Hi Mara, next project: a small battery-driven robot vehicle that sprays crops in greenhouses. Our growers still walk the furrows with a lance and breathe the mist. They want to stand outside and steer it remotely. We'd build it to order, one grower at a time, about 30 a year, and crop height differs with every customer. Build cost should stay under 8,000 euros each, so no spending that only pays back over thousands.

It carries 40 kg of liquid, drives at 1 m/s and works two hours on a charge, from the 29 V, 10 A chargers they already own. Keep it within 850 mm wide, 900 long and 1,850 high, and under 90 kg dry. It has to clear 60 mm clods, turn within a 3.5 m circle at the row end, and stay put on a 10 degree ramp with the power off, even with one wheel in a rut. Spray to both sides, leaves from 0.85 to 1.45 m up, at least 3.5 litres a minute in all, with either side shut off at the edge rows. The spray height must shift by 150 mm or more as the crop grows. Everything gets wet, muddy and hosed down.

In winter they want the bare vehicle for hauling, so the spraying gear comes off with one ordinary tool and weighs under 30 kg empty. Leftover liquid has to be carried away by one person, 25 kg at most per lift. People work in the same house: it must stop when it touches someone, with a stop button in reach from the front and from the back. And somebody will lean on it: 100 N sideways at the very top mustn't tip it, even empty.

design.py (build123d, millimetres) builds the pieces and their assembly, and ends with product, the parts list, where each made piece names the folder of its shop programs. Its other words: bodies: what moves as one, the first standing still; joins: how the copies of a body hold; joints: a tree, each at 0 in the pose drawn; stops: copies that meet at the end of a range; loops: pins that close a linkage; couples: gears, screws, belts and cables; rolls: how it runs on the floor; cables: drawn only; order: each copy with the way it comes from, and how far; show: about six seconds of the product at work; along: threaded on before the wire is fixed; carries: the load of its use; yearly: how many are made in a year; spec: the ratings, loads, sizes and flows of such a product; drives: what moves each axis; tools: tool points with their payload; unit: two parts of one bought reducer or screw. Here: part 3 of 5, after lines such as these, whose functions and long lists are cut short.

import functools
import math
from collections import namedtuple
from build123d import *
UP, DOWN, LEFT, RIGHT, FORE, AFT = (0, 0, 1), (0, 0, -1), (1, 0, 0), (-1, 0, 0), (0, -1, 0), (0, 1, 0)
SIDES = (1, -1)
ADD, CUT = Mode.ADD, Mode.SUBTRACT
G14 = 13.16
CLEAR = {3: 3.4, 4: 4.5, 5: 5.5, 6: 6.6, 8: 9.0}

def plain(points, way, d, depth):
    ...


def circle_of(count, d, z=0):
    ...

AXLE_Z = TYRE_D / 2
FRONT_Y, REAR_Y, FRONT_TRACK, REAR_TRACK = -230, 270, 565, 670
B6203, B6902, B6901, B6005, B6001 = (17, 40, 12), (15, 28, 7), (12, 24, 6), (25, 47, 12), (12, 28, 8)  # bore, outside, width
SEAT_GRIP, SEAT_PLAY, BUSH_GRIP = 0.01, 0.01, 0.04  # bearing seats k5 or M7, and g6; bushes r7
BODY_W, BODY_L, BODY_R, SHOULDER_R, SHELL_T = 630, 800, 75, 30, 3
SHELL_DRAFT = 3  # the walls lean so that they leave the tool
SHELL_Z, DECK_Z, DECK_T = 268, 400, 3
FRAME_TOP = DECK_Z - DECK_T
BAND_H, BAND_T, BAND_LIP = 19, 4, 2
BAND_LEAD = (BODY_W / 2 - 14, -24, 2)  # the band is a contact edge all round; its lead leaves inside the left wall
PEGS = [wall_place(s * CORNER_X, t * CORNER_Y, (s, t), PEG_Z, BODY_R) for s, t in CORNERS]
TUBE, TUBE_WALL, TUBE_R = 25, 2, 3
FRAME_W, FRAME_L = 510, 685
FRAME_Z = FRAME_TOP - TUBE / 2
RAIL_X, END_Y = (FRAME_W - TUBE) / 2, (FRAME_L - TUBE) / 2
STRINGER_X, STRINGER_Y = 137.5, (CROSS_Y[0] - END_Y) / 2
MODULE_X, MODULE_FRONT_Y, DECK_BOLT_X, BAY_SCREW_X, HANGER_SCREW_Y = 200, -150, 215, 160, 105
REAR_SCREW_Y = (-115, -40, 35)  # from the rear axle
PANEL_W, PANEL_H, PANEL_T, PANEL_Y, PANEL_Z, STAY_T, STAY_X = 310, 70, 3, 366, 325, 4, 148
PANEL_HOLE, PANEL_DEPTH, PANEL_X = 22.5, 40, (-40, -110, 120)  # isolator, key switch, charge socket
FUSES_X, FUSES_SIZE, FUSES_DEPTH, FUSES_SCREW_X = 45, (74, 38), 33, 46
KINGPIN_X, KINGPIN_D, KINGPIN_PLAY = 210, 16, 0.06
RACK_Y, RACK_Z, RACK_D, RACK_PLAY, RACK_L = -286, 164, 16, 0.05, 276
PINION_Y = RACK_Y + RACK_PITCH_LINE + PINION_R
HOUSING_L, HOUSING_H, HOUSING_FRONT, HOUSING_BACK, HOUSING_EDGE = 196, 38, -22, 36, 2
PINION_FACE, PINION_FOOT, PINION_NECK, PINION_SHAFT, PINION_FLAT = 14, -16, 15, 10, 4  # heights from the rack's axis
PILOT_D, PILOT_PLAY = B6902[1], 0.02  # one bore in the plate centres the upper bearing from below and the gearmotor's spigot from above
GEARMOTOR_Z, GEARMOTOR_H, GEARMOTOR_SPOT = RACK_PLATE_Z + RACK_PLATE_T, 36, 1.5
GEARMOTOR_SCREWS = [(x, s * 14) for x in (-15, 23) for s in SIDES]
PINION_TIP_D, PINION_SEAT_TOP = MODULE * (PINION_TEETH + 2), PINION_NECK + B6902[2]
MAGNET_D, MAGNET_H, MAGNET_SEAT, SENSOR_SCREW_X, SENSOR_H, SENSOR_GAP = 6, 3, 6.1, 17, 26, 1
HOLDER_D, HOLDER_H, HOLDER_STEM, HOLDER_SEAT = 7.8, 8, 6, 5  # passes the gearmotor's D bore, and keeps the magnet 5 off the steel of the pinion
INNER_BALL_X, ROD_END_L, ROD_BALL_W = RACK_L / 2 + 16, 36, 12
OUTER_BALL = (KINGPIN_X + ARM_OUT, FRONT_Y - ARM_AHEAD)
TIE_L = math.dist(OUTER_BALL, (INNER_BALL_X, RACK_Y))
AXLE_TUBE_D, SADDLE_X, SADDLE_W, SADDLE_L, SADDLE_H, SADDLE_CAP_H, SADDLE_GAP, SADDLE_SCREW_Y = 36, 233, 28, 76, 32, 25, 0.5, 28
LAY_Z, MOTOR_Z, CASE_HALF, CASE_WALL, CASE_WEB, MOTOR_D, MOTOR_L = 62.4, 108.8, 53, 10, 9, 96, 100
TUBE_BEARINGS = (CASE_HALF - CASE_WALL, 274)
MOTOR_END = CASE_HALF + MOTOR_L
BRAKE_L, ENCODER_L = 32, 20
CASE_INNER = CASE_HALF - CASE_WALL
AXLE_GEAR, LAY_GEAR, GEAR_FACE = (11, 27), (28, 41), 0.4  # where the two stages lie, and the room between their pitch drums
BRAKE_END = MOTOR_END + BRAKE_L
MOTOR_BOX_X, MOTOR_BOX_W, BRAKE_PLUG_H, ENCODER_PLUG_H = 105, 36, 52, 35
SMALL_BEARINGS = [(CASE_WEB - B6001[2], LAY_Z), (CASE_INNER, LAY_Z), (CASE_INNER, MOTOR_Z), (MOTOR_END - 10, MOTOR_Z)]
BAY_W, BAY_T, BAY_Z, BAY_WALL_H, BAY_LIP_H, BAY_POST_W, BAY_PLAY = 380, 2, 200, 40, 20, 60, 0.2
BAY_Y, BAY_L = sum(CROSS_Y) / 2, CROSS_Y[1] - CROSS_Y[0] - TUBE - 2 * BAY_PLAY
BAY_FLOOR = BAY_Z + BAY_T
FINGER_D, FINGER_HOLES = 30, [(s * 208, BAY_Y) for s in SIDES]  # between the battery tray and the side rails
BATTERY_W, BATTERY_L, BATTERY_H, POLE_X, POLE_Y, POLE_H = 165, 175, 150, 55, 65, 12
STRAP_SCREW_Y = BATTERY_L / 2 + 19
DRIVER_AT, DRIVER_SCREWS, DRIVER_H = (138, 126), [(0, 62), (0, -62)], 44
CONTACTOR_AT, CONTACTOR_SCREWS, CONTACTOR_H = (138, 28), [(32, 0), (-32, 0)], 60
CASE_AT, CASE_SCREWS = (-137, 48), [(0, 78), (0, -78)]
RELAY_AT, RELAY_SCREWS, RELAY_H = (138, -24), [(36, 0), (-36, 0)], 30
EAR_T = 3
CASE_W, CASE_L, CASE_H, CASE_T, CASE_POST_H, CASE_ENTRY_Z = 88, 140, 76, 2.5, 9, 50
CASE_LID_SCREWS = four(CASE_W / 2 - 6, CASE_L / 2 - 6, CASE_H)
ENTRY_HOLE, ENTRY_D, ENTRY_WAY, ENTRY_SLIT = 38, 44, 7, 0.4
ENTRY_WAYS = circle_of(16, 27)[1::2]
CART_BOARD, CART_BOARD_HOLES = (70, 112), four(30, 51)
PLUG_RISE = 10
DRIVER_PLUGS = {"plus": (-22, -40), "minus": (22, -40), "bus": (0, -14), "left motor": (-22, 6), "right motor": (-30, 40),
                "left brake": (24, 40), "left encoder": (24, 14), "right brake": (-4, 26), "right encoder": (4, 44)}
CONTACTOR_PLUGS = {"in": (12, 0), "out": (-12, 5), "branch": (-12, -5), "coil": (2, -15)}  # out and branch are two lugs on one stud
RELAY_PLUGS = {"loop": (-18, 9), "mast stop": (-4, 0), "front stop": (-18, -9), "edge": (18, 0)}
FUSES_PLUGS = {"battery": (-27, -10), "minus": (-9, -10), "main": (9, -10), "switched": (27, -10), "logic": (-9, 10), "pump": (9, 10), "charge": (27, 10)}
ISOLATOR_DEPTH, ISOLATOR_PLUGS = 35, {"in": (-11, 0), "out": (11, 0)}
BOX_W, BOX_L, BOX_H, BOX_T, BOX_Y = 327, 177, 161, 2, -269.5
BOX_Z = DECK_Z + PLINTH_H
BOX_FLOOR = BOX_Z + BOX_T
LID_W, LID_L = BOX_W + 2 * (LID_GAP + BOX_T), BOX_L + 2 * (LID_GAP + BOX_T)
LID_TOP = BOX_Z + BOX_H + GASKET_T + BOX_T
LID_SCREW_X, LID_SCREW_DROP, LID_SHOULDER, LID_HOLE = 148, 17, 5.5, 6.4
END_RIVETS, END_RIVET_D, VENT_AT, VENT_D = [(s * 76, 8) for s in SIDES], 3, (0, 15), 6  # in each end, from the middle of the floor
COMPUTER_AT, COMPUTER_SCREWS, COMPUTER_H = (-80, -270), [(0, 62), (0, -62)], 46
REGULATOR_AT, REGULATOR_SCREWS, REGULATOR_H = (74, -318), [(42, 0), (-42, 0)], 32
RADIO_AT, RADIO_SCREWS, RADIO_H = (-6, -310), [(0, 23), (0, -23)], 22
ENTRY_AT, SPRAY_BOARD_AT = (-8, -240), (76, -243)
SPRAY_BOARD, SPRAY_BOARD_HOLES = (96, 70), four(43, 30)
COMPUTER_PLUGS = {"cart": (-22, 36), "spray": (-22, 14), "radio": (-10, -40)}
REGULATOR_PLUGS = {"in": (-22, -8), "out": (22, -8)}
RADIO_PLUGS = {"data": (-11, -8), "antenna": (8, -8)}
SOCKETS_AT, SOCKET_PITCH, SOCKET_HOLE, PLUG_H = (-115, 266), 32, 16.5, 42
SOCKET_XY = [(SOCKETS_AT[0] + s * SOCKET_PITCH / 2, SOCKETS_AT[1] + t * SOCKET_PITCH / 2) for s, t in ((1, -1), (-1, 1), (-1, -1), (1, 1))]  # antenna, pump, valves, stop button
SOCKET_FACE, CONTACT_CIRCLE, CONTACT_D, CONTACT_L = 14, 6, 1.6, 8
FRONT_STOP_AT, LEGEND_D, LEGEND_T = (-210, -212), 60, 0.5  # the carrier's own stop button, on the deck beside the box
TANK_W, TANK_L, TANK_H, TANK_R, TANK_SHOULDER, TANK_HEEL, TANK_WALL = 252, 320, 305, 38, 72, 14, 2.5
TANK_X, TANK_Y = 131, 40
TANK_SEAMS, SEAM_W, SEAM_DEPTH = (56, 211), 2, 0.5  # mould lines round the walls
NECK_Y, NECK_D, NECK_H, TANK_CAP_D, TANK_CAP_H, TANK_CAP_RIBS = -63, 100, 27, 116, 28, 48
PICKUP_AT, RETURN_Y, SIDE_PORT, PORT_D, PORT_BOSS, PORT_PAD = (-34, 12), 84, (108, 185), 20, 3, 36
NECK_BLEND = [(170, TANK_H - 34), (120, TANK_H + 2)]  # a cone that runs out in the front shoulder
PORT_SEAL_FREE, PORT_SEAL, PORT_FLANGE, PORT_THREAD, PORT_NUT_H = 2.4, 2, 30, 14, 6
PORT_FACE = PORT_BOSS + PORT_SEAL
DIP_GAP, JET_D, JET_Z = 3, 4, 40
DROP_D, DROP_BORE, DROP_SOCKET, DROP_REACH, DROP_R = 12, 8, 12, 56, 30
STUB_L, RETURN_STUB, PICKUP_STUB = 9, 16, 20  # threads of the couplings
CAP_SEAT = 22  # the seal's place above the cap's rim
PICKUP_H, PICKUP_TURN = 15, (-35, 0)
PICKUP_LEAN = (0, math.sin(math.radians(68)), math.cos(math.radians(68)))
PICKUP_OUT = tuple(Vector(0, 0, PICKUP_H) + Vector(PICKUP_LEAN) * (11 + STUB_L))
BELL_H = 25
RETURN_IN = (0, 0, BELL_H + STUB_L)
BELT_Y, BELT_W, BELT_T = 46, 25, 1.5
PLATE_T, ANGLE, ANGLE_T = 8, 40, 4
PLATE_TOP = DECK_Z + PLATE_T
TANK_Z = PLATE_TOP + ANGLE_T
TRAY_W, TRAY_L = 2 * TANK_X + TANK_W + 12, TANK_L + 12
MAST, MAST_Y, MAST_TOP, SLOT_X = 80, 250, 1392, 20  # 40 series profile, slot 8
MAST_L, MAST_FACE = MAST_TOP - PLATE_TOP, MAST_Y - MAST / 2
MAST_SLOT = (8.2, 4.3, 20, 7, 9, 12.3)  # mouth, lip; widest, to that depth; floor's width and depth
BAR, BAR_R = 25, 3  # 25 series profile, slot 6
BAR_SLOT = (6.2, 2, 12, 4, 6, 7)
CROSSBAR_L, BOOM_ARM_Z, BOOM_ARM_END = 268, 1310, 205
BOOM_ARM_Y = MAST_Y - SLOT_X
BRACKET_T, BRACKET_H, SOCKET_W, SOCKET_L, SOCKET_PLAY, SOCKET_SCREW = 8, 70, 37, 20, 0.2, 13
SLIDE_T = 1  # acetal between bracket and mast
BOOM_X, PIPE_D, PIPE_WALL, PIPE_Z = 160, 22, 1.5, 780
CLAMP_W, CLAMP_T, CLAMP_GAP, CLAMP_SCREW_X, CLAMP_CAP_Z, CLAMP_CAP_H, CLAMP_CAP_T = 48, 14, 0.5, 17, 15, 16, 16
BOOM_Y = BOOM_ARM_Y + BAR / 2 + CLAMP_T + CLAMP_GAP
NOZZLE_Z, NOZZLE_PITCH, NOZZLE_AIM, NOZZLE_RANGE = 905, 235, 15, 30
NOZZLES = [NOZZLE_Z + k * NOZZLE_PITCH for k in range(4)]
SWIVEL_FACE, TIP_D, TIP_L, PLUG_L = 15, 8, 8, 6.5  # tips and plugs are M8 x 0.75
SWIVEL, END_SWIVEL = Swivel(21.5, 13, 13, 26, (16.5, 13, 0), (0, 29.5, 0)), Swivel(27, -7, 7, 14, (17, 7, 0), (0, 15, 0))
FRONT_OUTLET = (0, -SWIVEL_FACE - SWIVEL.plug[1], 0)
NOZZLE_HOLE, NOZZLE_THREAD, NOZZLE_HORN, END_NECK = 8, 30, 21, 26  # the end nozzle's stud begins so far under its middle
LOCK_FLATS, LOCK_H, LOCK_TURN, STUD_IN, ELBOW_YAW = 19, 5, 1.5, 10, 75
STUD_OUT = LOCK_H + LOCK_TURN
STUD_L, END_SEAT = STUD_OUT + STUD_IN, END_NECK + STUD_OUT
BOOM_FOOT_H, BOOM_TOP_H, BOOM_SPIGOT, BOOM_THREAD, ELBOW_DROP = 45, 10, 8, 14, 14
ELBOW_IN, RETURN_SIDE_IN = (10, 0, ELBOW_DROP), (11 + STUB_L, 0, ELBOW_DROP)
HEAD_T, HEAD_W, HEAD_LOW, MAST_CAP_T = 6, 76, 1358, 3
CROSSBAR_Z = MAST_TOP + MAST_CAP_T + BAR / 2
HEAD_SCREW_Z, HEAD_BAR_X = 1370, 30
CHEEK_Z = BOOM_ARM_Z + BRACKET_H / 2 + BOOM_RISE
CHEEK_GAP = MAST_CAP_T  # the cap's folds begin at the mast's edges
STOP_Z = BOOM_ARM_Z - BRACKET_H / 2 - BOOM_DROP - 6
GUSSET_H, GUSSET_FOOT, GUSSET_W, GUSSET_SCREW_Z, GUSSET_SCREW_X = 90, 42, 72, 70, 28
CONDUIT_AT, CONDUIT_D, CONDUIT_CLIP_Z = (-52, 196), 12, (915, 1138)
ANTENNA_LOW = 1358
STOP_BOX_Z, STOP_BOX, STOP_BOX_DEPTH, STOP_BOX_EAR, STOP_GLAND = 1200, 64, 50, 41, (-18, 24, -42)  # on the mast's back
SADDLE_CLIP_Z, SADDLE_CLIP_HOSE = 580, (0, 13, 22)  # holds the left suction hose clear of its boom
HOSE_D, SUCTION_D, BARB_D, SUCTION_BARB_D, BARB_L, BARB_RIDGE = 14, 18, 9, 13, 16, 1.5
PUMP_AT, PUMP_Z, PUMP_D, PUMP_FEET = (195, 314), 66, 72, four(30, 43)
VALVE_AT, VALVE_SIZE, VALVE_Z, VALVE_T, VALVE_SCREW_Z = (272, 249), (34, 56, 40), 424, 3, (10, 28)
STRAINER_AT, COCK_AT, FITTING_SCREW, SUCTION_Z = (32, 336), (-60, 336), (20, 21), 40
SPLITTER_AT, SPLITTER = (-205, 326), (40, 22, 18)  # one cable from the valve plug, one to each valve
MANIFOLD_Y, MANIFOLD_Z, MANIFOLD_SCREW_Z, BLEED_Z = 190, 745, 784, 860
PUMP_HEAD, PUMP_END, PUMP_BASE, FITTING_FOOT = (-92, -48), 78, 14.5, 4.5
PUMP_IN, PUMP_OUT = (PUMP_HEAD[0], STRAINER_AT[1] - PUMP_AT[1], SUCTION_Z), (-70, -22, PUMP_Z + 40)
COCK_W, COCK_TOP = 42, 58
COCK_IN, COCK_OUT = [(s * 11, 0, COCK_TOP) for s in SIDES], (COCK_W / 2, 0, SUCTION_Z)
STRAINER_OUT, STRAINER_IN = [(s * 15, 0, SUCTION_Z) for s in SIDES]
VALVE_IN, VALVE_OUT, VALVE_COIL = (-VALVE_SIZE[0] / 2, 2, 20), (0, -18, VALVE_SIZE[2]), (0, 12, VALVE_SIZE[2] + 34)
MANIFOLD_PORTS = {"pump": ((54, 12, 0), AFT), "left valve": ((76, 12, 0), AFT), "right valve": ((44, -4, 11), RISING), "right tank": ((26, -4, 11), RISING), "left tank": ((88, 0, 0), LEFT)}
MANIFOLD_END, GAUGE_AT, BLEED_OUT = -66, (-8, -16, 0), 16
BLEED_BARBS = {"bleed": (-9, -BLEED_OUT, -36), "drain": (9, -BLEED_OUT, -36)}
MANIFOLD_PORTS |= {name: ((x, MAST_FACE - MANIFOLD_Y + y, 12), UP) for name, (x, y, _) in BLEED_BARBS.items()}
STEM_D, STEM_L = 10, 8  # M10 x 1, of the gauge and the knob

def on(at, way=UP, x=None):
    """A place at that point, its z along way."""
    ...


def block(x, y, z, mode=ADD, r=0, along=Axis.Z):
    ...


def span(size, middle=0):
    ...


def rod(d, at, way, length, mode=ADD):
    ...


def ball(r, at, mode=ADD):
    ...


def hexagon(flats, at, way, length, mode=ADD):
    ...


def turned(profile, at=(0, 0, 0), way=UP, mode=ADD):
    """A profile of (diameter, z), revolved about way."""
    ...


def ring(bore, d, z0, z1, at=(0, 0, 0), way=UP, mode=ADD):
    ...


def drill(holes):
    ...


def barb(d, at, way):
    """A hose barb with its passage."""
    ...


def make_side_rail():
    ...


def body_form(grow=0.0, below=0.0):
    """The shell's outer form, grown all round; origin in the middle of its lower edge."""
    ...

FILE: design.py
def make_drive_stator():
    end = MOTOR_END
    with BuildPart() as stator:
        turned([(86, CASE_HALF), (MOTOR_D, CASE_HALF), (MOTOR_D, end - 4), (MOTOR_D - 8, end), (20, end), (20, end - 2), (B6001[1], end - 2), (B6001[1], end - 10),
                (86, end - 10), (86, end - 26), (61, end - 26), (61, CASE_HALF + 16), (86, CASE_HALF + 16)])
        block((MOTOR_D / 2 - 4, MOTOR_D / 2 + 20), span(MOTOR_BOX_W), span(40, MOTOR_BOX_X), r=4, along=Axis.X)
    return stator.part


def make_drive_rotor():
    shoulder = CASE_INNER + B6001[2]
    with BuildPart() as rotor:
        rod(B6001[0], (0, 0, LAY_GEAR[0]), UP, BRAKE_END + ENCODER_L - 5 - LAY_GEAR[0])
        rod(16, (0, 0, shoulder), UP, MOTOR_END - 10 - shoulder)
        rod(60, (0, 0, CASE_HALF + 16), UP, MOTOR_L - 42)
        rod(62, (0, 0, MOTOR_END + 4), UP, 6)  # brake disc
        rod(36, (0, 0, BRAKE_END + 7), UP, 2)  # code disc
    return rotor.part


def make_drive_brake():
    with BuildPart() as brake:
        turned([(20, 0), (84, 0), (84, BRAKE_L), (20, BRAKE_L), (20, 10.2), (66, 10.2), (66, 3.8), (20, 3.8)], (0, 0, MOTOR_END))
        block((40, BRAKE_PLUG_H), span(18), span(14, MOTOR_END + BRAKE_L / 2), r=2, along=Axis.X)
        rod(7, (-40, 0, MOTOR_END + BRAKE_L / 2), RIGHT, 32)  # hand release
    return brake.part

def make_drive_encoder():
    with BuildPart() as encoder:
        turned([(42, 0), (50, 0), (50, ENCODER_L), (0, ENCODER_L), (0, ENCODER_L - 3), (42, ENCODER_L - 3)], (0, 0, BRAKE_END))
        block((23, ENCODER_PLUG_H), span(16), span(12, BRAKE_END + ENCODER_L / 2), r=2, along=Axis.X)
    return encoder.part


# ================================================================ steering units


def make_gearmotor_case():
    """Origin on the pinion's axis, on the rack plate. Its spigot also keeps the upper bearing down."""
    with BuildPart() as case:
        block((-22, 30), span(42), (0, GEARMOTOR_H), r=4)
        turned([(0, 30), (38, 30), (38, 82), (32, 86), (0, 86)], (0, -1, 20), LEFT)
        block((68, 80), span(14, -1), (36, 46), r=2)
        ring(PILOT_D - 4, PILOT_D - PILOT_PLAY, RACK_Z + PINION_SEAT_TOP + 0.2 - GEARMOTOR_Z, 0)
        rod(18.1, (0, 0, 0), UP, GEARMOTOR_H, CUT)
        rod(33, (0, 0, 12.9), UP, 12.2, CUT)
        corners = [(x, y, GEARMOTOR_H) for x, y in GEARMOTOR_SCREWS]
        drill(plain(corners, DOWN, CLEAR[4], GEARMOTOR_H) + plain(corners, DOWN, 8, GEARMOTOR_SPOT) + plain([(s * SENSOR_SCREW_X, 0, GEARMOTOR_H) for s in SIDES], DOWN, 3, 8))
    return case.part


def make_gearmotor_output():
    """The worm wheel on its hollow shaft. A friction clutch between the two gives way to a knock on a wheel; it is left undrawn"""
    with BuildPart() as output:
        rod(18, (0, 0, 0.5), UP, GEARMOTOR_H - 1)
        rod(32, (0, 0, 13), UP, 12)
        with BuildSketch():
            Circle(PINION_SHAFT / 2)
            with Locations((0, PINION_FLAT + 0.03)):
                Rectangle(PINION_SHAFT, PINION_SHAFT, align=(Align.CENTER, Align.MIN), mode=CUT)
        extrude(amount=GEARMOTOR_H, mode=CUT)
    return output.part


def make_steering_sensor():
    with BuildPart() as sensor:
        with BuildSketch():
            SlotCenterToCenter(2 * SENSOR_SCREW_X, 9)
        extrude(amount=EAR_T)
        rod(26, (0, 0, 0), UP, SENSOR_H - 6)
        rod(10, (0, 0, 0), UP, SENSOR_H)
        rod(14, (0, 0, 0), UP, HOLDER_H + SENSOR_GAP, CUT)
        drill(plain([(s * SENSOR_SCREW_X, 0, 0) for s in SIDES], UP, CLEAR[3], EAR_T))
    return sensor.part


def make_joint_socket():
    """Booted axial ball joint; origin at the ball, z away from the rack."""
    back = RACK_L / 2 - INNER_BALL_X
    with BuildPart() as socket:
        turned([(0, back - 12), (8, back - 12), (8, back), (19, back), (19, back + 5), (25, back + 7), (25, 3), (21, 8), (0, 8)])
        ball(7.05, (0, 0, 0), CUT)
        turned([(0, 3), (12, 3), (17, 8), (0, 8)], mode=CUT)
    return socket.part


def make_joint_stud():
    with BuildPart() as stud:
        ball(7, (0, 0, 0))
        rod(8, (0, 0, 0), UP, TIE_L - ROD_END_L + 14)
    return stud.part


def make_rod_end():
    """ISO 12240-4, M8 female; origin at the ball, the shank towards -x."""
    with BuildPart() as end:
        rod(24, (0, 0, -4.5), UP, 9)
        turned([(0, 10), (9, 10), (11.6, 15), (11.6, ROD_END_L - 5), (15, ROD_END_L - 5), (15, ROD_END_L), (0, ROD_END_L)], way=RIGHT)
        ball(8, (0, 0, 0), CUT)
        rod(8, (-ROD_END_L, 0, 0), LEFT, 17, CUT)
    return end.part


def make_rod_end_ball():
    with BuildPart() as eye:
        Sphere(7.95)
        Cylinder(8, ROD_BALL_W, mode=Mode.INTERSECT)
        Cylinder(4, ROD_BALL_W, mode=CUT)
    return eye.part


# ================================================================ electrical units


def terminals(plugs, root, end):
    for x, y in plugs.values():
        block(span(11, x), span(9, y), (root, end), r=2)


def unit(size, high, screws, plugs, fins=0):
    """A sealed unit on two ears."""
    with BuildPart() as case:
        with BuildSketch():
            SlotCenterPoint((0, 0), screws[0], 14)
        extrude(amount=EAR_T)
        if isinstance(size, tuple):
            block(span(size[0]), span(size[1]), (0, high), r=4)
        else:
            rod(size, (0, 0, 0), UP, high)
        for k in range(fins):
            for s in SIDES:
                block(span(8, s * size[0] / 2), span(size[1]), span(2.5, (k + 1) * high / (fins + 1)), CUT)
        terminals(plugs, high, high + PLUG_RISE)
        drill(plain([(x, y, 0) for x, y in screws], UP, CLEAR[4], EAR_T))
    return case.part


def make_traction_driver():
    return unit((80, 108), DRIVER_H, DRIVER_SCREWS, DRIVER_PLUGS, 5)


def make_contactor():
    return unit(46, CONTACTOR_H, CONTACTOR_SCREWS, CONTACTOR_PLUGS)


def make_safety_relay():
    return unit((54, 34), RELAY_H, RELAY_SCREWS, RELAY_PLUGS)


def make_fuse_block():
    """Origin on the panel's face; the fuses lie under the latched cover, the leads come from behind."""
    w, h = FUSES_SIZE
    with BuildPart() as fuses:
        block(span(w), span(h), (-FUSES_DEPTH, 18), r=4)
        block(span(2 * FUSES_SCREW_X + 12), span(h + 8), (0, EAR_T), r=4)
        block(span(16), span(h + 6), (8, 16), r=2)
        terminals(FUSES_PLUGS, -FUSES_DEPTH, -FUSES_DEPTH - PLUG_RISE)
        drill(plain([(s * FUSES_SCREW_X, 0, 0) for s in SIDES], UP, CLEAR[4], EAR_T))
    return fuses.part


def make_isolator():
    """Goes into a 22 mm hole from behind; origin on the panel's face."""
    with BuildPart() as isolator:
        turned([(0, -ISOLATOR_DEPTH), (44, -ISOLATOR_DEPTH), (44, -PANEL_T), (22, -PANEL_T), (22, 8), (20, 8), (20, 12), (0, 12)])
        block(span(6), span(19), (12, 24), r=2)
        terminals(ISOLATOR_PLUGS, -ISOLATOR_DEPTH, -ISOLATOR_DEPTH - PLUG_RISE)
    return isolator.part


def make_computer():
    return unit((80, 108), COMPUTER_H, COMPUTER_SCREWS, COMPUTER_PLUGS, 5)


def make_pump_regulator():
    return unit((70, 44), REGULATOR_H, REGULATOR_SCREWS, REGULATOR_PLUGS, 3)


def make_radio():
    return unit((44, 32), RADIO_H, RADIO_SCREWS, RADIO_PLUGS)


def make_battery():
    with BuildPart() as battery:
        block(span(BATTERY_W), span(BATTERY_L), (0, BATTERY_H), r=8)
        for t in SIDES:
            block(span(18, POLE_X), span(18, t * POLE_Y), (BATTERY_H, BATTERY_H + POLE_H), r=3)
    return battery.part


def make_controller_case():
    with BuildPart() as case:
        with BuildSketch():
            SlotCenterPoint((0, 0), CASE_SCREWS[0], 16)
        extrude(amount=EAR_T)
        block(span(CASE_W), span(CASE_L), (0, CASE_H), r=5)
        block(span(CASE_W - 2 * CASE_T), span(CASE_L - 2 * CASE_T), (CASE_T, CASE_H), CUT, 2.5)
        for x, y, z in CASE_LID_SCREWS:
            rod(9, (x, y, 0), UP, z)
        for x, y, _ in CART_BOARD_HOLES:
            rod(7, (x, y, 0), UP, CASE_POST_H)
        drill(plain(CASE_LID_SCREWS, DOWN, 4, 12) + plain([(x, y, CASE_POST_H) for x, y, _ in CART_BOARD_HOLES], DOWN, 3, 7))
        drill(plain([(x, y, 0) for x, y in CASE_SCREWS], UP, CLEAR[4], EAR_T) + plain([(0, CASE_L / 2, CASE_ENTRY_Z)], FORE, ENTRY_HOLE, CASE_T))
    return case.part


def make_controller_lid():
    with BuildPart() as lid:
        block(span(CASE_W), span(CASE_L), (0, 4), r=5)
        drill(plain([(x, y, 0) for x, y, _ in CASE_LID_SCREWS], UP, CLEAR[4], 4))
    return lid.part


def make_cable_entry():
    """Its flange stands on z = 0. Plugged leads pass the bare hole and are laid into the ways through their slits; the membrane of each way is left undrawn"""
    with BuildPart() as entry:
        turned([(0, 3), (ENTRY_D, 3), (ENTRY_D, 0), (ENTRY_HOLE + 0.4, 0), (ENTRY_HOLE + 0.4, -5), (0, -5)])
        drill(plain([(x, y, 3) for x, y, _ in ENTRY_WAYS], DOWN, ENTRY_WAY, 8))
        with BuildSketch():
            with PolarLocations(ENTRY_D / 2 - 3, len(ENTRY_WAYS), 180 / len(ENTRY_WAYS)):
                Rectangle(8, ENTRY_SLIT)
        extrude(amount=5, both=True, mode=CUT)
    return entry.part


def make_finger_grommet():
    """Its flange stands on z = 0; a finger goes through the slit membrane."""
    with BuildPart() as grommet:
        turned([(0, 1.5), (FINGER_D + 4, 1.5), (FINGER_D + 6, 0), (FINGER_D + 0.4, 0), (FINGER_D + 0.4, -5), (FINGER_D - 4, -5), (FINGER_D - 4, 0.7), (0, 0.7)])
        with PolarLocations(0, 2, angular_range=180):
            Box(FINGER_D - 6, ENTRY_SLIT, 4, mode=CUT)
    return grommet.part


def make_box_vent():
    """Its head stands on z = 0; the hollow stem's barb catches behind the wall."""
    with BuildPart() as vent:
        turned([(3, -5), (VENT_D - 1, -5), (VENT_D + 1, -BOX_T), (VENT_D, -BOX_T), (VENT_D, 0), (10, 0), (10, 1.2), (8, 2), (0, 2), (0, 1), (3, 1)])
    return vent.part


def make_tie_mount():
    """Origin on the wall, at its rivet."""
    with BuildPart() as mount:
        block(span(9), (-4.5, 14), (0, BOX_T), r=2)
        block(span(9), (5, 14), (0, 6), r=2)
        block(span(9), (7, 12), (BOX_T, 4), CUT)
        rod(END_RIVET_D + 0.1, (0, 0, 0), UP, BOX_T, CUT)
    return mount.part


def panel_device(head):
    """For a 22 mm hole; origin on the panel's face."""
    with BuildPart() as device:
        turned([(0, -PANEL_DEPTH), (20, -PANEL_DEPTH), (20, -16), (22, -16), (22, 0), (29, 0), (29, 4), *head])
    return device.part


def make_stop_button():
    return panel_device([(22, 4), (22, 12), (40, 12), (40, 18), (30, 23), (0, 24)])


def make_stop_box():
    """Origin on the mast's back, over the slot. Its foot keeps it off the arm's bracket."""
    with BuildPart() as case:
        block(span(20), (0, ANGLE_T), span(2 * STOP_BOX_EAR + 16), r=4, along=Axis.Y)
        block(span(STOP_BOX), (ANGLE_T, STOP_BOX_DEPTH), span(STOP_BOX), r=6, along=Axis.Y)
        block(span(STOP_BOX - 6), (ANGLE_T + 3, STOP_BOX_DEPTH - 16), span(STOP_BOX - 6), CUT, r=3, along=Axis.Y)
        hexagon(15, STOP_GLAND, UP, 10)
        rod(5.5, STOP_GLAND, UP, 14, CUT)
        rod(22, (0, STOP_BOX_DEPTH, 0), FORE, PANEL_DEPTH + 1, CUT)
        drill(plain([(0, 0, s * STOP_BOX_EAR) for s in SIDES], AFT, CLEAR[6], ANGLE_T))
    return case.part


def make_key_switch():
    return panel_device([(20, 4), (20, 10), (0, 10)])


def make_charge_socket():
    return panel_device([(27, 4), (27, 14), (0, 14)])


def contacts(coding, play, mode):
    """The pins and the key of a plug or, with play, their holes in its socket."""
    for x, y, z in circle_of(coding.poles, CONTACT_CIRCLE * (coding.poles > 1), SOCKET_FACE):
        rod(CONTACT_D + play, (x, y, z), DOWN, CONTACT_L + play, mode)
    if coding.key:
        with Locations(Rot(Z=coding.key)):
            block(span(2 + play, 5.5), span(2.5 + play), (SOCKET_FACE - CONTACT_L - play, SOCKET_FACE), mode)


def make_deck_socket(coding):
    with BuildPart() as socket:
        turned([(0, -20), (14, -20), (14, -12), (16, -12), (16, 0), (22, 0), (22, 3), (16, 3), (16, SOCKET_FACE), (0, SOCKET_FACE)])
        contacts(coding, 0.1, CUT)
    return socket.part


def make_deck_plug(coding):
    """Its coupling ring is drawn in one with it"""
    with BuildPart() as plug:
        turned([(16, 4), (22, 4), (22, 20), (18, 22), (16, PLUG_H), (0, PLUG_H), (0, SOCKET_FACE), (16, SOCKET_FACE)])
        contacts(coding, 0, ADD)
    return plug.part


def make_valve_splitter():
    """Moulded round the joint of three leads; origin on the mast plate."""
    with BuildPart() as splitter:
        fitting_foot()
        block(span(SPLITTER[0]), span(SPLITTER[1]), (0, SPLITTER[2]), r=6)
    return splitter.part


def make_antenna():
    """A flat blade on the mast cap's right cheek; origin on the cheek, at the mast's front."""
    with BuildPart() as antenna:
        block((-12, 0), (-22, 62), (CHEEK_Z + 1 - ANTENNA_LOW, MAST_TOP - 4 - ANTENNA_LOW), r=4, along=Axis.X)
        rod(CONDUIT_D - 2, (CONDUIT_AT[0] + MAST / 2 + CHEEK_GAP + MAST_CAP_T, CONDUIT_AT[1] - MAST_FACE, 0), UP, 14)
    return antenna.part


def make_conduit_clip():
    """Origin on the mast's face, over the slot."""
    x, y = CONDUIT_AT[0] + SLOT_X, CONDUIT_AT[1] - MAST_FACE
    with BuildPart() as clip:
        block((x - 3, 7), (-2, 0), span(14))
        block(span(6, x), (y, 0), span(14))
        turned([(0, -12), (17, -12), (17.8, -6), (17.8, 6), (17, 12), (0, 12)], (x, y, 0))
        ball(8, (x - 12, y - 1, 3))
        rod(CONDUIT_D + 0.2, (x, y, -12), UP, 24, CUT)
        rod(CLEAR[6], (0, 0, 0), FORE, 2, CUT)
    return clip.part


def make_saddle_clip():
    """Origin on the mast's back, at its screw."""
    with BuildPart() as clip:
        block(span(15), (0, 2), (-7, SADDLE_CLIP_HOSE[2]))
        ring(SUCTION_D + 0.2, 2 * SADDLE_CLIP_HOSE[1] - 1, *span(15), SADDLE_CLIP_HOSE, LEFT)
        rod(CLEAR[6], (0, 0, 0), AFT, 2, CUT)
    return clip.part


def make_contact_edge():
    """One length of profile round the shell's lower edge; its two contact strips are left undrawn"""
    x, y, z = BAND_LEAD
    with BuildPart() as edge:
        with BuildSketch(Plane.XY.offset(-BAND_LIP)):
            RectangleRounded(BODY_W + 2 * BAND_T, BODY_L + 2 * BAND_T, BODY_R + BAND_T)
        extrude(amount=BAND_H + BAND_LIP, taper=SHELL_DRAFT)
        add(body_form(0.1), mode=CUT)
        block(span(BODY_W - 2 * SHELL_T), span(BODY_L - 2 * SHELL_T), (-BAND_LIP, 1), CUT, BODY_R - SHELL_T)
        block((x, BODY_W / 2), span(16, y), (-BAND_LIP, 0))
        block((x, x + 9), span(16, y), span(2 * (z + BAND_LIP), z))
    return edge.part


# ================================================================ tanks, origin under the middle


def tank_form(wall):
    """Straight sides, and a shoulder that draws in on all four."""
    w, l, r, start = TANK_W - 2 * wall, TANK_L - 2 * wall, TANK_SHOULDER - wall, TANK_H - TANK_SHOULDER
    with BuildPart() as form:
        with BuildSketch(Plane.XY.offset(wall)):
            RectangleRounded(w, l, TANK_R - wall)
        extrude(amount=start - wall)
        fillet(form.edges().group_by(Axis.Z)[0], TANK_HEEL - wall)
        for a in map(math.radians, range(0, 91, 15)):
            with BuildSketch(Plane.XY.offset(start + r * math.sin(a))):
                RectangleRounded(w - 2 * r * (1 - math.cos(a)), l - 2 * r * (1 - math.cos(a)), TANK_R - wall)
        loft()
        (foot, low), (top, high) = NECK_BLEND
        turned([(0, low - wall), (foot - 2 * wall, low - wall), (top - 2 * wall, high - wall), (0, high - wall)], (0, NECK_Y, 0))
    return form.part


def tank_port(at, way, pad=PORT_PAD):
    """A raised flat of the wall's own thickness with a drilled hole; at lies on the tank's outside."""
    face, inward = Vector(at) + Vector(way) * PORT_BOSS, -Vector(way)
    rod(pad, face, inward, PORT_BOSS + TANK_WALL - 0.2)
    rod(pad - 2 * TANK_WALL, face + inward * TANK_WALL, inward, PORT_BOSS + 4, CUT)
    rod(PORT_D + 0.5, face, inward, TANK_WALL, CUT)


@functools.cache
def tank_blank():
    neck_top = TANK_H + NECK_H
    with BuildPart() as tank:
        add(tank_form(0))
        rod(NECK_D, (0, NECK_Y, TANK_H - 25), UP, NECK_H + 25)
        for x in (TANK_W / 2, -TANK_W / 2):
            with BuildSketch(Plane.YZ.offset(x - 2)) as beads:
                for z, ends in ((72, (-80, 30)), (72, (62, 115)), (178, (-80, 30)), (178, (62, 90))):
                    with Locations((sum(ends) / 2, z)):
                        SlotOverall(ends[1] - ends[0], 11)
            extrude(beads.sketch, 4)
        for z in TANK_SEAMS:
            with BuildSketch(Plane.XY.offset(z)) as seam:
                RectangleRounded(TANK_W + 2, TANK_L + 2, TANK_R + 1)
                RectangleRounded(TANK_W - 2 * SEAM_DEPTH, TANK_L - 2 * SEAM_DEPTH, TANK_R - SEAM_DEPTH, mode=CUT)
            extrude(seam.sketch, SEAM_W, mode=CUT)
        add(tank_form(TANK_WALL), mode=CUT)
        rod(NECK_D - 10, (0, NECK_Y, neck_top), DOWN, NECK_H + 30, CUT)
        tank_port((*PICKUP_AT, TANK_H), UP)
    return tank.part


def make_left_tank():
    """Its return enters through the side."""
    with BuildPart() as tank:
        add(tank_blank())
        tank_port((TANK_W / 2, *SIDE_PORT), LEFT)
    return tank.part


def make_right_tank():
    """Its return enters through the top."""
    with BuildPart() as tank:
        add(tank_blank())
        tank_port((0, RETURN_Y, TANK_H), UP, PORT_PAD + 4)
    return tank.part


def make_tank_cap():
    with BuildPart() as cap:
        rod(TANK_CAP_D - 3, (0, 0, 0), UP, TANK_CAP_H)
        fillet(cap.edges().group_by(Axis.Z)[-1], 3)
        ring(NECK_D, TANK_CAP_D + 1, 0, 3)
        with BuildSketch(Plane.XY.offset(3)):
            with PolarLocations(TANK_CAP_D / 2 - 2, TANK_CAP_RIBS):
                Rectangle(4, 3.5)
        extrude(amount=TANK_CAP_H - 7)
        rod(NECK_D, (0, 0, 0), UP, CAP_SEAT + 2, CUT)
        rod(1.5, (0, 0, 0), UP, TANK_CAP_H, CUT)  # vent
    return cap.part


def make_pickup():
    """Dip tube and slanted stub; origin on its gasket."""
    low = TANK_WALL + DIP_GAP - TANK_H - PORT_FACE
    with BuildPart() as pickup:
        turned([(0, low), (15, low), (15, -PORT_THREAD), (PORT_D, -PORT_THREAD), (PORT_D, 0), (PORT_FLANGE, 0), (PORT_FLANGE, 4), (19, 4), (19, PICKUP_H - 2), (0, PICKUP_H - 2)])
        ball(11, (0, 0, PICKUP_H))
        rod(PICKUP_STUB, PICKUP_OUT, -Vector(PICKUP_LEAN), STUB_L + 8)
        rod(11, (0, 0, low), UP, PICKUP_H + 3 - low, CUT)
        rod(SUCTION_BARB_D - 3, (0, 0, PICKUP_H), PICKUP_LEAN, 12 + STUB_L, CUT)
    return pickup.part


def make_return_bell():
    """Its tube takes the jet down to the floor; origin on its gasket."""
    low = JET_Z - TANK_H - PORT_FACE
    with BuildPart() as bell:
        turned([(JET_D, low), (DROP_D, low), (DROP_D, -PORT_THREAD), (PORT_D, -PORT_THREAD), (PORT_D, 0), (44, 0), (42, 11), (32, 21), (22, BELL_H), (RETURN_STUB, BELL_H),
                (RETURN_STUB, RETURN_IN[2]), (DROP_BORE, RETURN_IN[2]), (DROP_BORE, low + 4), (JET_D, low + 4)])
    return bell.part


def make_return_elbow():
    """Its push-in socket points to -z, its stub to +x; origin on its gasket. The collet and O-ring are left undrawn"""
    with BuildPart() as elbow:
        turned([(0, -PORT_THREAD), (PORT_D, -PORT_THREAD), (PORT_D, 0), (PORT_FLANGE, 0), (PORT_FLANGE, 2.5), (0, 2.5)])
        block(span(22), span(22), (0, ELBOW_DROP + 9), r=3)
        rod(RETURN_STUB, RETURN_SIDE_IN, RIGHT, STUB_L + 1)
        rod(DROP_BORE, (0, 0, -PORT_THREAD), UP, PORT_THREAD + ELBOW_DROP + DROP_BORE / 2 + 0.5, CUT)
        rod(DROP_D - BUSH_GRIP, (0, 0, -PORT_THREAD), UP, DROP_SOCKET, CUT)
        rod(DROP_BORE, RETURN_SIDE_IN, RIGHT, RETURN_SIDE_IN[0], CUT)
    return elbow.part


def make_drop_tube():
    """Takes the left tank's jet down to the floor; it lies as the return elbow does"""
    start, low = DROP_SOCKET - PORT_THREAD, JET_Z - SIDE_PORT[1]
    with BuildPart() as drop:
        with BuildLine(Plane.XZ) as path:
            FilletPolyline((0, start), (0, -DROP_REACH), (low, -DROP_REACH), radius=DROP_R)
        with BuildSketch(Plane.XY.offset(start)):
            Circle(DROP_D / 2)
            Circle(DROP_BORE / 2, mode=CUT)
        sweep(path=path.line)
        ring(JET_D, DROP_BORE + 1, 0, 4, (low, 0, -DROP_REACH), LEFT)
    return drop.part


def make_coupling(stub, barb_d):
    """Union nut and barb; origin on the stub's end. Undone, both halves shut; their valves are left undrawn"""
    with BuildPart() as coupling:
        hexagon(stub + 6, (0, 0, -STUB_L), UP, STUB_L + 3)
        barb(barb_d, (0, 0, 0), UP)
        turned([(0, -STUB_L), (stub, -STUB_L), (stub, 0), (barb_d - 3, 0), (barb_d - 3, 4), (0, 4)], mode=CUT)
    return coupling.part


def make_boom_elbow():
    """Hose elbow; its thread points to -z, its barb to +x."""
    with BuildPart() as elbow:
        rod(G14, (0, 0, 0), DOWN, STUD_L)
        block(span(22), span(22), (0, ELBOW_DROP + 8), r=5)
        barb(BARB_D, ELBOW_IN, LEFT)
        rod(6, (0, 0, -STUD_L), UP, STUD_L + ELBOW_DROP + 3, CUT)
        rod(6, (0, 0, ELBOW_DROP), LEFT, 12, CUT)
    return elbow.part


def make_hose_clip(barb_d, hose_d):
    """Origin at the barb's root. The band is drawn in one with the hose's end that it squeezes, and without its ear"""
    with BuildPart() as clip:
        ring(barb_d + BARB_RIDGE, hose_d, 4, BARB_L)
        ring(hose_d - 1, hose_d + 1.4, 6, 13)
    return clip.part


def make_tank_strap():
    """A loop over the tank, and under the side angle and the bearer; the tray's side is at +x."""
    x, heel, t, r = TANK_W / 2, TRAY_W / 2 - TANK_X, BELT_T, TANK_SHOULDER
    with BuildPart() as strap:
        with BuildSketch(Plane.XZ) as loop:
            Polygon((-x, -ANGLE_T), (heel, -ANGLE_T), (heel, ANGLE - ANGLE_T), (x, 80), (x, TANK_H), (-x, TANK_H), align=None)
            fillet(loop.vertices().group_by(Axis.Y)[-1], r)
            held = loop.sketch
            offset(amount=t)
            add(held, mode=CUT)
        extrude(amount=BELT_W / 2, both=True)
        with Locations((30, 0, TANK_H + t)):  # the buckle, its cam and its pin
            block(span(44), span(BELT_W + 6), (0, 7), r=5)
            block((-14, 16), span(BELT_W - 4), (7, 11), r=3)
            rod(6, (-12, -BELT_W / 2 - 4, 6), AFT, BELT_W + 8)
    return strap.part


# ================================================================ pump and plumbing, origin on the mast plate


def make_pump():
    with BuildPart() as pump:
        rod(PUMP_D, (PUMP_HEAD[1], 0, PUMP_Z), LEFT, PUMP_END - PUMP_HEAD[1])
        fillet(pump.edges().group_by(Axis.X)[-1], 12)
        block(PUMP_HEAD, span(80), span(80, PUMP_Z), r=12, along=Axis.X)
        block((PUMP_HEAD[0] - 14, PUMP_HEAD[0]), span(30, -4), span(34, PUMP_Z + 8), r=4, along=Axis.X)  # pressure switch
        for y, z in ((31, 31), (-31, 31), (-31, -31)):
            rod(7, (PUMP_HEAD[0], y, PUMP_Z + z), RIGHT, 2.5)
        block(span(76), span(100), (10, PUMP_BASE), r=8)
        block(span(60), span(36), (PUMP_BASE, PUMP_Z - 28))
        for x, y, _ in PUMP_FEET:
            rod(14, (x, y, 0), UP, 10)  # rubber feet
        drill(plain(PUMP_FEET, UP, CLEAR[5], PUMP_BASE))
        barb(SUCTION_BARB_D, PUMP_IN, RIGHT)
        barb(BARB_D, PUMP_OUT, UP)
    return pump.part


def fitting_foot():
    with BuildSketch() as foot:
        SlotCenterPoint((0, 0), FITTING_SCREW, 16)
        with Locations(*[Vector(FITTING_SCREW) * s for s in SIDES]):
            Circle(CLEAR[5] / 2, mode=CUT)
    extrude(foot.sketch, FITTING_FOOT)


def make_strainer():
    with BuildPart() as strainer:
        fitting_foot()
        turned([(0, 0), (30, 0), (30, 24), (36, 28), (36, 54), (40, 54), (40, 62), (36, 62), (34, 100), (26, 106), (0, 106)])
        barb(SUCTION_BARB_D, STRAINER_IN, RIGHT)
        barb(SUCTION_BARB_D, STRAINER_OUT, LEFT)
        rod(10, (-16, 0, SUCTION_Z), LEFT, 32, CUT)
    return strainer.part


def make_suction_cock():
    """Draws from both tanks at once, which keeps their levels alike."""
    with BuildPart() as cock:
        fitting_foot()
        block(span(24), span(24), (0, 26))
        block(span(COCK_W), span(30), (26, COCK_TOP), r=6)
        barb(SUCTION_BARB_D, COCK_OUT, LEFT)
        for at in COCK_IN:
            barb(SUCTION_BARB_D, at, UP)
        rod(12, (0, 15, SUCTION_Z), AFT, 8)
        block((-44, 7), (21, 25), span(12, SUCTION_Z), r=4, along=Axis.Y)
    return cock.part


def make_valve():
    """Origin under its middle; the inlet looks towards -x."""
    w, l, h = VALVE_SIZE
    with BuildPart() as valve:
        block(span(w), span(l), (0, h))
        chamfer(valve.edges().filter_by(Axis.Y), 2)
        block(span(28), span(28, VALVE_COIL[1]), (h, VALVE_COIL[2] - 6), r=5)
        hexagon(10, VALVE_COIL, DOWN, 6)  # cable gland
        rod(10, (w / 2, VALVE_IN[1], VALVE_IN[2]), LEFT, 1.5)
        barb(BARB_D, VALVE_IN, RIGHT)
        barb(BARB_D, VALVE_OUT, UP)
        for t in SIDES:
            drill(plain([(0, t * l / 2, z) for z in VALVE_SCREW_Z], (0, -t, 0), 5, 10))
    return valve.part


def make_manifold():
    back, ears = MAST_FACE - MANIFOLD_Y, MANIFOLD_SCREW_Z - MANIFOLD_Z
    with BuildPart() as manifold:
        turned([(0, MANIFOLD_END), (18, MANIFOLD_END), (18, -50), (30, -46), (30, 88), (0, 88)], way=LEFT)
        hexagon(22, (-60, 0, 0), LEFT, 9)
        block(span(60), (back - 4, back), (-12, ears + 9), r=4, along=Axis.Y)
        block(span(40), (8, back), span(16))
        rod(14, (GAUGE_AT[0], 0, GAUGE_AT[2]), FORE, -GAUGE_AT[1])
        drill(plain([GAUGE_AT], AFT, STEM_D, STEM_L + 1) + plain([(MANIFOLD_END, 0, 0)], LEFT, STEM_D, STEM_L + 4))
        for at, way in MANIFOLD_PORTS.values():
            barb(BARB_D, at, way)
        drill(plain([(s * SLOT_X, back, ears) for s in SIDES], FORE, CLEAR[6], 4))
    return manifold.part


def make_manifold_knob():
    with BuildPart() as knob:
        turned([(0, -STEM_L), (STEM_D, -STEM_L), (STEM_D, 0), (20, 0), (26, 4), (26, 22), (20, 26), (0, 26)])
        with BuildSketch(Plane.XY.offset(6)):
            with PolarLocations(14, 8):
                Circle(2.5)
        extrude(amount=20, mode=CUT)
    return knob.part


def make_gauge():
    with BuildPart() as gauge:
        turned([(0, -STEM_L), (STEM_D, -STEM_L), (STEM_D, 0), (44, 0), (44, 14), (38, 16), (36, 14), (0, 14)])
    return gauge.part


def make_bleed_valve():
    """Origin on the mast's face."""
    with BuildPart() as valve:
        block(span(54), (-3, 0), span(14), r=5, along=Axis.Y)
        block(span(20), (-25, 0), (-24, 16), r=5)
        block(span(28), (-27, -4), (12, 19), r=4)
        turned([(0, 19), (6, 19), (6, 48), (9, 48), (9, 54), (0, 54)], (0, -BLEED_OUT, 0))
        rod(14, (0, -BLEED_OUT, -24), DOWN, 4)
        block(span(33), span(16, -BLEED_OUT), (-38, -28), r=7)
        for at in BLEED_BARBS.values():
            barb(BARB_D, at, DOWN)
        drill(plain([(s * SLOT_X, 0, 0) for s in SIDES], FORE, CLEAR[6], 3))
    return valve.part


# ================================================================ nozzles, origin on the pipe's axis


def spindle(swivel, way):
    """Its groove feeds the tip, its collar keeps the head on."""
    face, groove, end = Vector(way) * SWIVEL_FACE, swivel.groove, swivel.length
    turned([(0, 0), (12, 0), (12, groove - 3), (8, groove - 3), (8, groove + 3), (12, groove + 3), (12, end - 2), (14, end - 2), (14, end), (0, end)], face, way)
    rod(5, (0, 0, 0), way, SWIVEL_FACE + groove + 2, CUT)
    rod(3.5, face + Vector(way) * groove - Vector(6, 0, 0), LEFT, 12, CUT)


def make_nozzle_body():
    """A fork that goes over the pipe from behind, its spigot in the pipe's hole; its horns are threaded for the cap."""
    shoulder = 0.5 - PIPE_D / 2
    with BuildPart() as body:
        turned([(0, -NOZZLE_HORN), (NOZZLE_THREAD - 2, -NOZZLE_HORN), (NOZZLE_THREAD, 1 - NOZZLE_HORN), (NOZZLE_THREAD, shoulder), (35, shoulder), (38, -6), (38, 8), (33, SWIVEL_FACE), (0, SWIVEL_FACE)], way=AFT)
        rod(PIPE_D, (0, 0, -30), UP, 60, CUT)
        block(span(PIPE_D), (-NOZZLE_HORN, 0), span(60), CUT)
        rod(NOZZLE_HOLE - 0.2, (0, PIPE_D / 2 + 1, 0), FORE, 4)
        spindle(SWIVEL, AFT)
    return body.part

def make_nozzle_cap():
    """The front ball is the clamp's nut: it bears on the pipe and draws the body on to its seal."""
    face = -PIPE_D / 2
    with BuildPart() as cap:
        ball(SWIVEL.r, (0, -SWIVEL_FACE - SWIVEL.centre, 0))
        block(span(60), (face, 0), span(60), CUT)
        rod(35, (0, face, 0), FORE, 7)
        rod(NOZZLE_THREAD, (0, face, 0), FORE, NOZZLE_HORN + 1 + face, CUT)
        rod(TIP_D, FRONT_OUTLET, FORE, TIP_L, CUT)
    return cap.part


def make_end_nozzle_body():
    """Screwed into the top of the pipe, G1/4; it makes one ball with its head."""
    with BuildPart() as body:
        ball(END_SWIVEL.r, (0, -SWIVEL_FACE - END_SWIVEL.centre, 0))
        block(span(60), (-60, -SWIVEL_FACE), span(60), CUT)
        block(span(60), span(80), (-END_NECK, -60), CUT)
        rod(20, (0, 0, 0), DOWN, END_NECK)
        rod(G14, (0, 0, -END_NECK), DOWN, STUD_L)
        rod(6, (0, 0, 4), DOWN, 4 + END_NECK + STUD_L, CUT)
        spindle(END_SWIVEL, FORE)
    return body.part


def make_nozzle_head(swivel):
    """Origin on the swivel's face, its spindle along y; the tip points to +x."""
    end = swivel.length
    with BuildPart() as head:
        ball(swivel.r, (0, swivel.centre, 0))
        block(span(60), (-60, 0), span(60), CUT)
        turned([(0, 0), (12.05, 0), (12.05, end - 2), (14.2, end - 2), (14.2, end + 0.2), (0, end + 0.2)], way=AFT, mode=CUT)
        rod(3.5, (0, swivel.groove, 0), LEFT, swivel.r, CUT)
        rod(TIP_D, swivel.tip, LEFT, TIP_L, CUT)
        rod(TIP_D, swivel.plug, AFT, TIP_L, CUT)
    return head.part


def make_nozzle_tip():
    with BuildPart() as tip:
        turned([(3.5, 0), (TIP_D, 0), (TIP_D, TIP_L - 2), (5, TIP_L), (1, TIP_L), (1, TIP_L - 2), (3.5, TIP_L - 3)])
    return tip.part


def make_nozzle_plug():
    with BuildPart() as plug:
        turned([(0, 0), (TIP_D, 0), (TIP_D, PLUG_L - 1), (5, PLUG_L), (0, PLUG_L)])
    return plug.part


# ================================================================ places


def along(point, way, distance):
    return tuple(Vector(point) + Vector(way) * distance)


def off(places, distance):
    """The same places, lifted along their own z."""
    return [place * Pos(Z=distance) for place in places]


def flipped(places):
    return [place * Rot(X=180) for place in places]


def pair(x, y, z):
    """Left and right, the right one turned round."""
    return [Pos(s * x, y, z) * Rot(Z=90 - 90 * s) for s in SIDES]


def outward(x, y, z, x_dir=UP):
    return [on((s * x, y, z), (s, 0, 0), x_dir) for s in SIDES]


def upright(points, z):
    return [Pos(p[0], p[1], z) for p in points]


def each(places, spots):
    return [place * spot for place in places for spot in spots]


def front_slots(z):
    return [on((s * SLOT_X, MAST_FACE, z), FORE, UP) for s in SIDES]


FRONT_WHEELS, REAR_WHEELS = outward(FRONT_TRACK / 2, FRONT_Y, AXLE_Z), outward(REAR_TRACK / 2, REAR_Y, AXLE_Z)
WHEELS = FRONT_WHEELS + REAR_WHEELS
WHEEL_NAMES = ["front left wheel", "front right wheel", "rear left wheel", "rear right wheel"]
KINGPINS = pair(KINGPIN_X, FRONT_Y, 0)
FRONT_BOLTS = [on((s * STRINGER_X, STRINGER_Y + t * HANGER_SCREW_Y, FRAME_TOP - TUBE), DOWN) for t in SIDES for s in SIDES]
REAR_BOLTS = [place for y in REAR_SCREW_Y for place in outward(FRAME_W / 2, REAR_Y + y, FRAME_Z)]
BAY_BOLTS = [on((s * BAY_SCREW_X, BAY_Y + t * (BAY_L / 2 + BAY_PLAY), FRAME_Z), (0, -t, 0)) for t in (-1, 1) for s in SIDES]
SADDLE_BOLTS = [Pos(s * SADDLE_X, REAR_Y + t * SADDLE_SCREW_Y, AXLE_Z) for s in SIDES for t in SIDES]
PINION_AT, GEARMOTOR_AT = Pos(0, PINION_Y, RACK_Z), Pos(0, PINION_Y, GEARMOTOR_Z)
HOUSING_ENDS = outward(HOUSING_L / 2, RACK_Y, RACK_Z)
INNER_BALLS = [(s * INNER_BALL_X, RACK_Y, RACK_Z) for s in SIDES]
OUTER_BALLS = [(s * OUTER_BALL[0], OUTER_BALL[1], RACK_Z) for s in SIDES]
TIE_WAYS = [tuple((Vector(b) - Vector(a)).normalized()) for a, b in zip(INNER_BALLS, OUTER_BALLS)]
TIES = [on(a, way, UP) for a, way in zip(INNER_BALLS, TIE_WAYS)]
AXLE_AT, HALF_SHAFTS = Pos(0, REAR_Y, AXLE_Z), outward(0, REAR_Y, AXLE_Z)
LAY_SHAFTS, MOTORS = outward(0, REAR_Y, AXLE_Z + LAY_Z), outward(0, REAR_Y, AXLE_Z + MOTOR_Z)
SHAFT_BEARINGS = [place for x in TUBE_BEARINGS for place in outward(x, REAR_Y, AXLE_Z)]
GEAR_BEARINGS = [place for x, z in SMALL_BEARINGS for place in outward(x, REAR_Y, AXLE_Z + z)]
CASE_PLACE, CART_BOARD_Z = Pos(*CASE_AT, BAY_FLOOR), BAY_FLOOR + CASE_POST_H
STRAP_FEET = [(0, BAY_Y + t * STRAP_SCREW_Y) for t in SIDES]
PEG_PLACES = [Pos(Z=SHELL_Z) * on(p, n) for p, n in PEGS]
PANEL_PLACE = on((0, PANEL_Y, PANEL_Z), AFT, LEFT)
PANEL_PLACES, FUSES_PLACE = [PANEL_PLACE * Pos(X=x) for x in PANEL_X], PANEL_PLACE * Pos(X=FUSES_X)
SOCKETS = upright(SOCKET_XY, DECK_Z)
FRONT_STOP = Pos(*FRONT_STOP_AT, DECK_Z)
BOX_ENDS = [on((s * (BOX_W / 2 - BOX_T), BOX_Y, BOX_FLOOR), (s, 0, 0), (0, s, 0)) for s in SIDES]
LID_ENDS = [on((s * (LID_W / 2 - BOX_T), BOX_Y, LID_TOP - BOX_T), (s, 0, 0), (0, -s, 0)) for s in SIDES]
BOX_RIVETS = each(BOX_ENDS, upright(END_RIVETS, 0))
LID_SCREWS = [on((s * LID_SCREW_X, BOX_Y + t * BOX_L / 2, LID_TOP - LID_SCREW_DROP), (0, t, 0)) for t in (-1, 1) for s in SIDES]
STANDOFFS = each([Pos(*SPRAY_BOARD_AT, BOX_Z)], [Pos(p) for p in SPRAY_BOARD_HOLES])
TRAY_CORNERS = [Pos(s * TRAY_W / 2, TANK_Y + t * TRAY_L / 2, PLATE_TOP) * Rot(Z=90 * k) for k, (s, t) in enumerate(((-1, -1), (1, -1), (1, 1), (-1, 1)))]
TANKS = [Pos(s * TANK_X, TANK_Y, TANK_Z) for s in SIDES]
PORTS = [*[tank * Pos(*PICKUP_AT, TANK_H + PORT_BOSS) * Rot(Z=a) for tank, a in zip(TANKS, PICKUP_TURN)],
         TANKS[0] * on((TANK_W / 2 + PORT_BOSS, *SIDE_PORT), LEFT, UP), TANKS[1] * Pos(0, RETURN_Y, TANK_H + PORT_BOSS)]
*PICKUPS, RETURN_ELBOW, RETURN_BELL = off(PORTS, PORT_SEAL)
SUCTION_COUPLINGS = each(PICKUPS, [on(PICKUP_OUT, PICKUP_LEAN, LEFT)])
RETURN_COUPLINGS = [RETURN_ELBOW * on(RETURN_SIDE_IN, LEFT, AFT), RETURN_BELL * on(RETURN_IN, UP, LEFT)]
PUMP_PLACE, STRAINER_PLACE, COCK_PLACE, SPLITTER_PLACE = upright([PUMP_AT, STRAINER_AT, COCK_AT, SPLITTER_AT], PLATE_TOP)
VALVES, MANIFOLD_PLACE, BLEED_PLACE = pair(*VALVE_AT, VALVE_Z), Pos(0, MANIFOLD_Y, MANIFOLD_Z), Pos(0, MAST_FACE, BLEED_Z)
STOP_BOX_PLACE, SADDLE_CLIP_PLACE = Pos(-SLOT_X, MAST_FACE + MAST, STOP_BOX_Z), Pos(SLOT_X, MAST_FACE + MAST, SADDLE_CLIP_Z)
BACK_BOLTS = [SADDLE_CLIP_PLACE * on((0, 0, 0), AFT, UP), *[STOP_BOX_PLACE * on((0, 0, z), AFT, UP) for z in span(2 * STOP_BOX_EAR)]]
GUSSET_BOLTS = [place for t in SIDES for place in outward(MAST / 2, MAST_Y + t * SLOT_X, PLATE_TOP + GUSSET_SCREW_Z)]
STOP_BOLTS = outward(MAST / 2, MAST_Y + SLOT_X, STOP_Z)
CLIP_BOLTS = [front_slots(z)[1] for z in CONDUIT_CLIP_Z]
BRACKETS = outward(MAST / 2 + SLIDE_T, BOOM_ARM_Y, BOOM_ARM_Z, AFT)
SOCKET_BOLTS = [on((s * (MAST / 2 + SLIDE_T + BRACKET_T + SOCKET_SCREW), BOOM_ARM_Y - BAR / 2, BOOM_ARM_Z), FORE, LEFT) for s in SIDES]
CLAMP_BOLTS = [on((s * BOOM_X + t * CLAMP_SCREW_X, BOOM_ARM_Y + BAR / 2, BOOM_ARM_Z), AFT, LEFT) for s in SIDES for t in SIDES]
BAR_BOLTS = [on((s * HEAD_BAR_X, MAST_FACE, CROSSBAR_Z), FORE, LEFT) for s in SIDES]
BOOMS = [Pos(s * BOOM_X, BOOM_Y) for s in SIDES]
BOOM_FEET, BOOM_TOPS = flipped(off(BOOMS, PIPE_Z - BOOM_FOOT_H)), off(BOOMS, NOZZLES[-1] - END_SEAT)
BOOM_ELBOWS = [on((s * BOOM_X, BOOM_Y, PIPE_Z - BOOM_FOOT_H - STUD_OUT), DOWN, Vector(s, 0, 0).rotate(Axis.Z, s * ELBOW_YAW)) for s in SIDES]
STATIONS = each(BOOMS, [Pos(Z=z) for z in NOZZLES[:-1]])
HEADS = [boom * Pos(Z=z) * Rot(Y=90 - s * (90 - NOZZLE_AIM)) * Rot(X=180 * (z == NOZZLES[-1])) * Pos(Y=SWIVEL_FACE) for boom, s in zip(BOOMS, SIDES) for z in NOZZLES]
SWIVELS = [SWIVEL, SWIVEL, SWIVEL, END_SWIVEL] * 2
TIPS, HEAD_PLUGS = [head * on(swivel.tip, LEFT) for head, swivel in zip(HEADS, SWIVELS)], [head * on(swivel.plug, AFT) for head, swivel in zip(HEADS, SWIVELS)]
# Each barb, with the copy that it belongs to
DELIVERY_BARBS = [
    *[(f"Boom elbow-{k}", place * on(ELBOW_IN, LEFT)) for k, place in enumerate(BOOM_ELBOWS, 1)],
    *[(f"Solenoid valve-{k}", valve * on(at, way)) for k, valve in enumerate(VALVES, 1) for at, way in ((VALVE_IN, RIGHT), (VALVE_OUT, UP))],
    *[("Pressure regulator-1", MANIFOLD_PLACE * on(at, way)) for at, way in MANIFOLD_PORTS.values()],
    *[("Bleed valve-1", BLEED_PLACE * on(at, DOWN)) for at in BLEED_BARBS.values()], ("Pump-1", PUMP_PLACE * on(PUMP_OUT, UP)),
    *[(f"Return coupling-{k}", place) for k, place in enumerate(RETURN_COUPLINGS, 1)],
]
SUCTION_BARBS = [
    *[(f"Suction coupling-{k}", place) for k, place in enumerate(SUCTION_COUPLINGS, 1)],
    *[("Suction cock-1", COCK_PLACE * on(at, way)) for at, way in ((COCK_IN[0], UP), (COCK_IN[1], UP), (COCK_OUT, LEFT))],
    ("Strainer-1", STRAINER_PLACE * on(STRAINER_IN, RIGHT)), ("Strainer-1", STRAINER_PLACE * on(STRAINER_OUT, LEFT)), ("Pump-1", PUMP_PLACE * on(PUMP_IN, RIGHT)),
]
(DELIVERY_HOSTS, DELIVERY_CLIPS), (SUCTION_HOSTS, SUCTION_CLIPS) = zip(*DELIVERY_BARBS), zip(*SUCTION_BARBS)
MAST_LIP, BAR_LIP = MAST_SLOT[1], BAR_SLOT[1]


def copies(piece, places):
    return [place * piece for place in places]


if __name__ == "__main__":
    assembly = Compound(children=[
        *copies(make_side_rail(), [Pos(s * RAIL_X, 0, FRAME_Z) * Rot(Y=90 - 90 * s) for s in SIDES]),  # Side rail
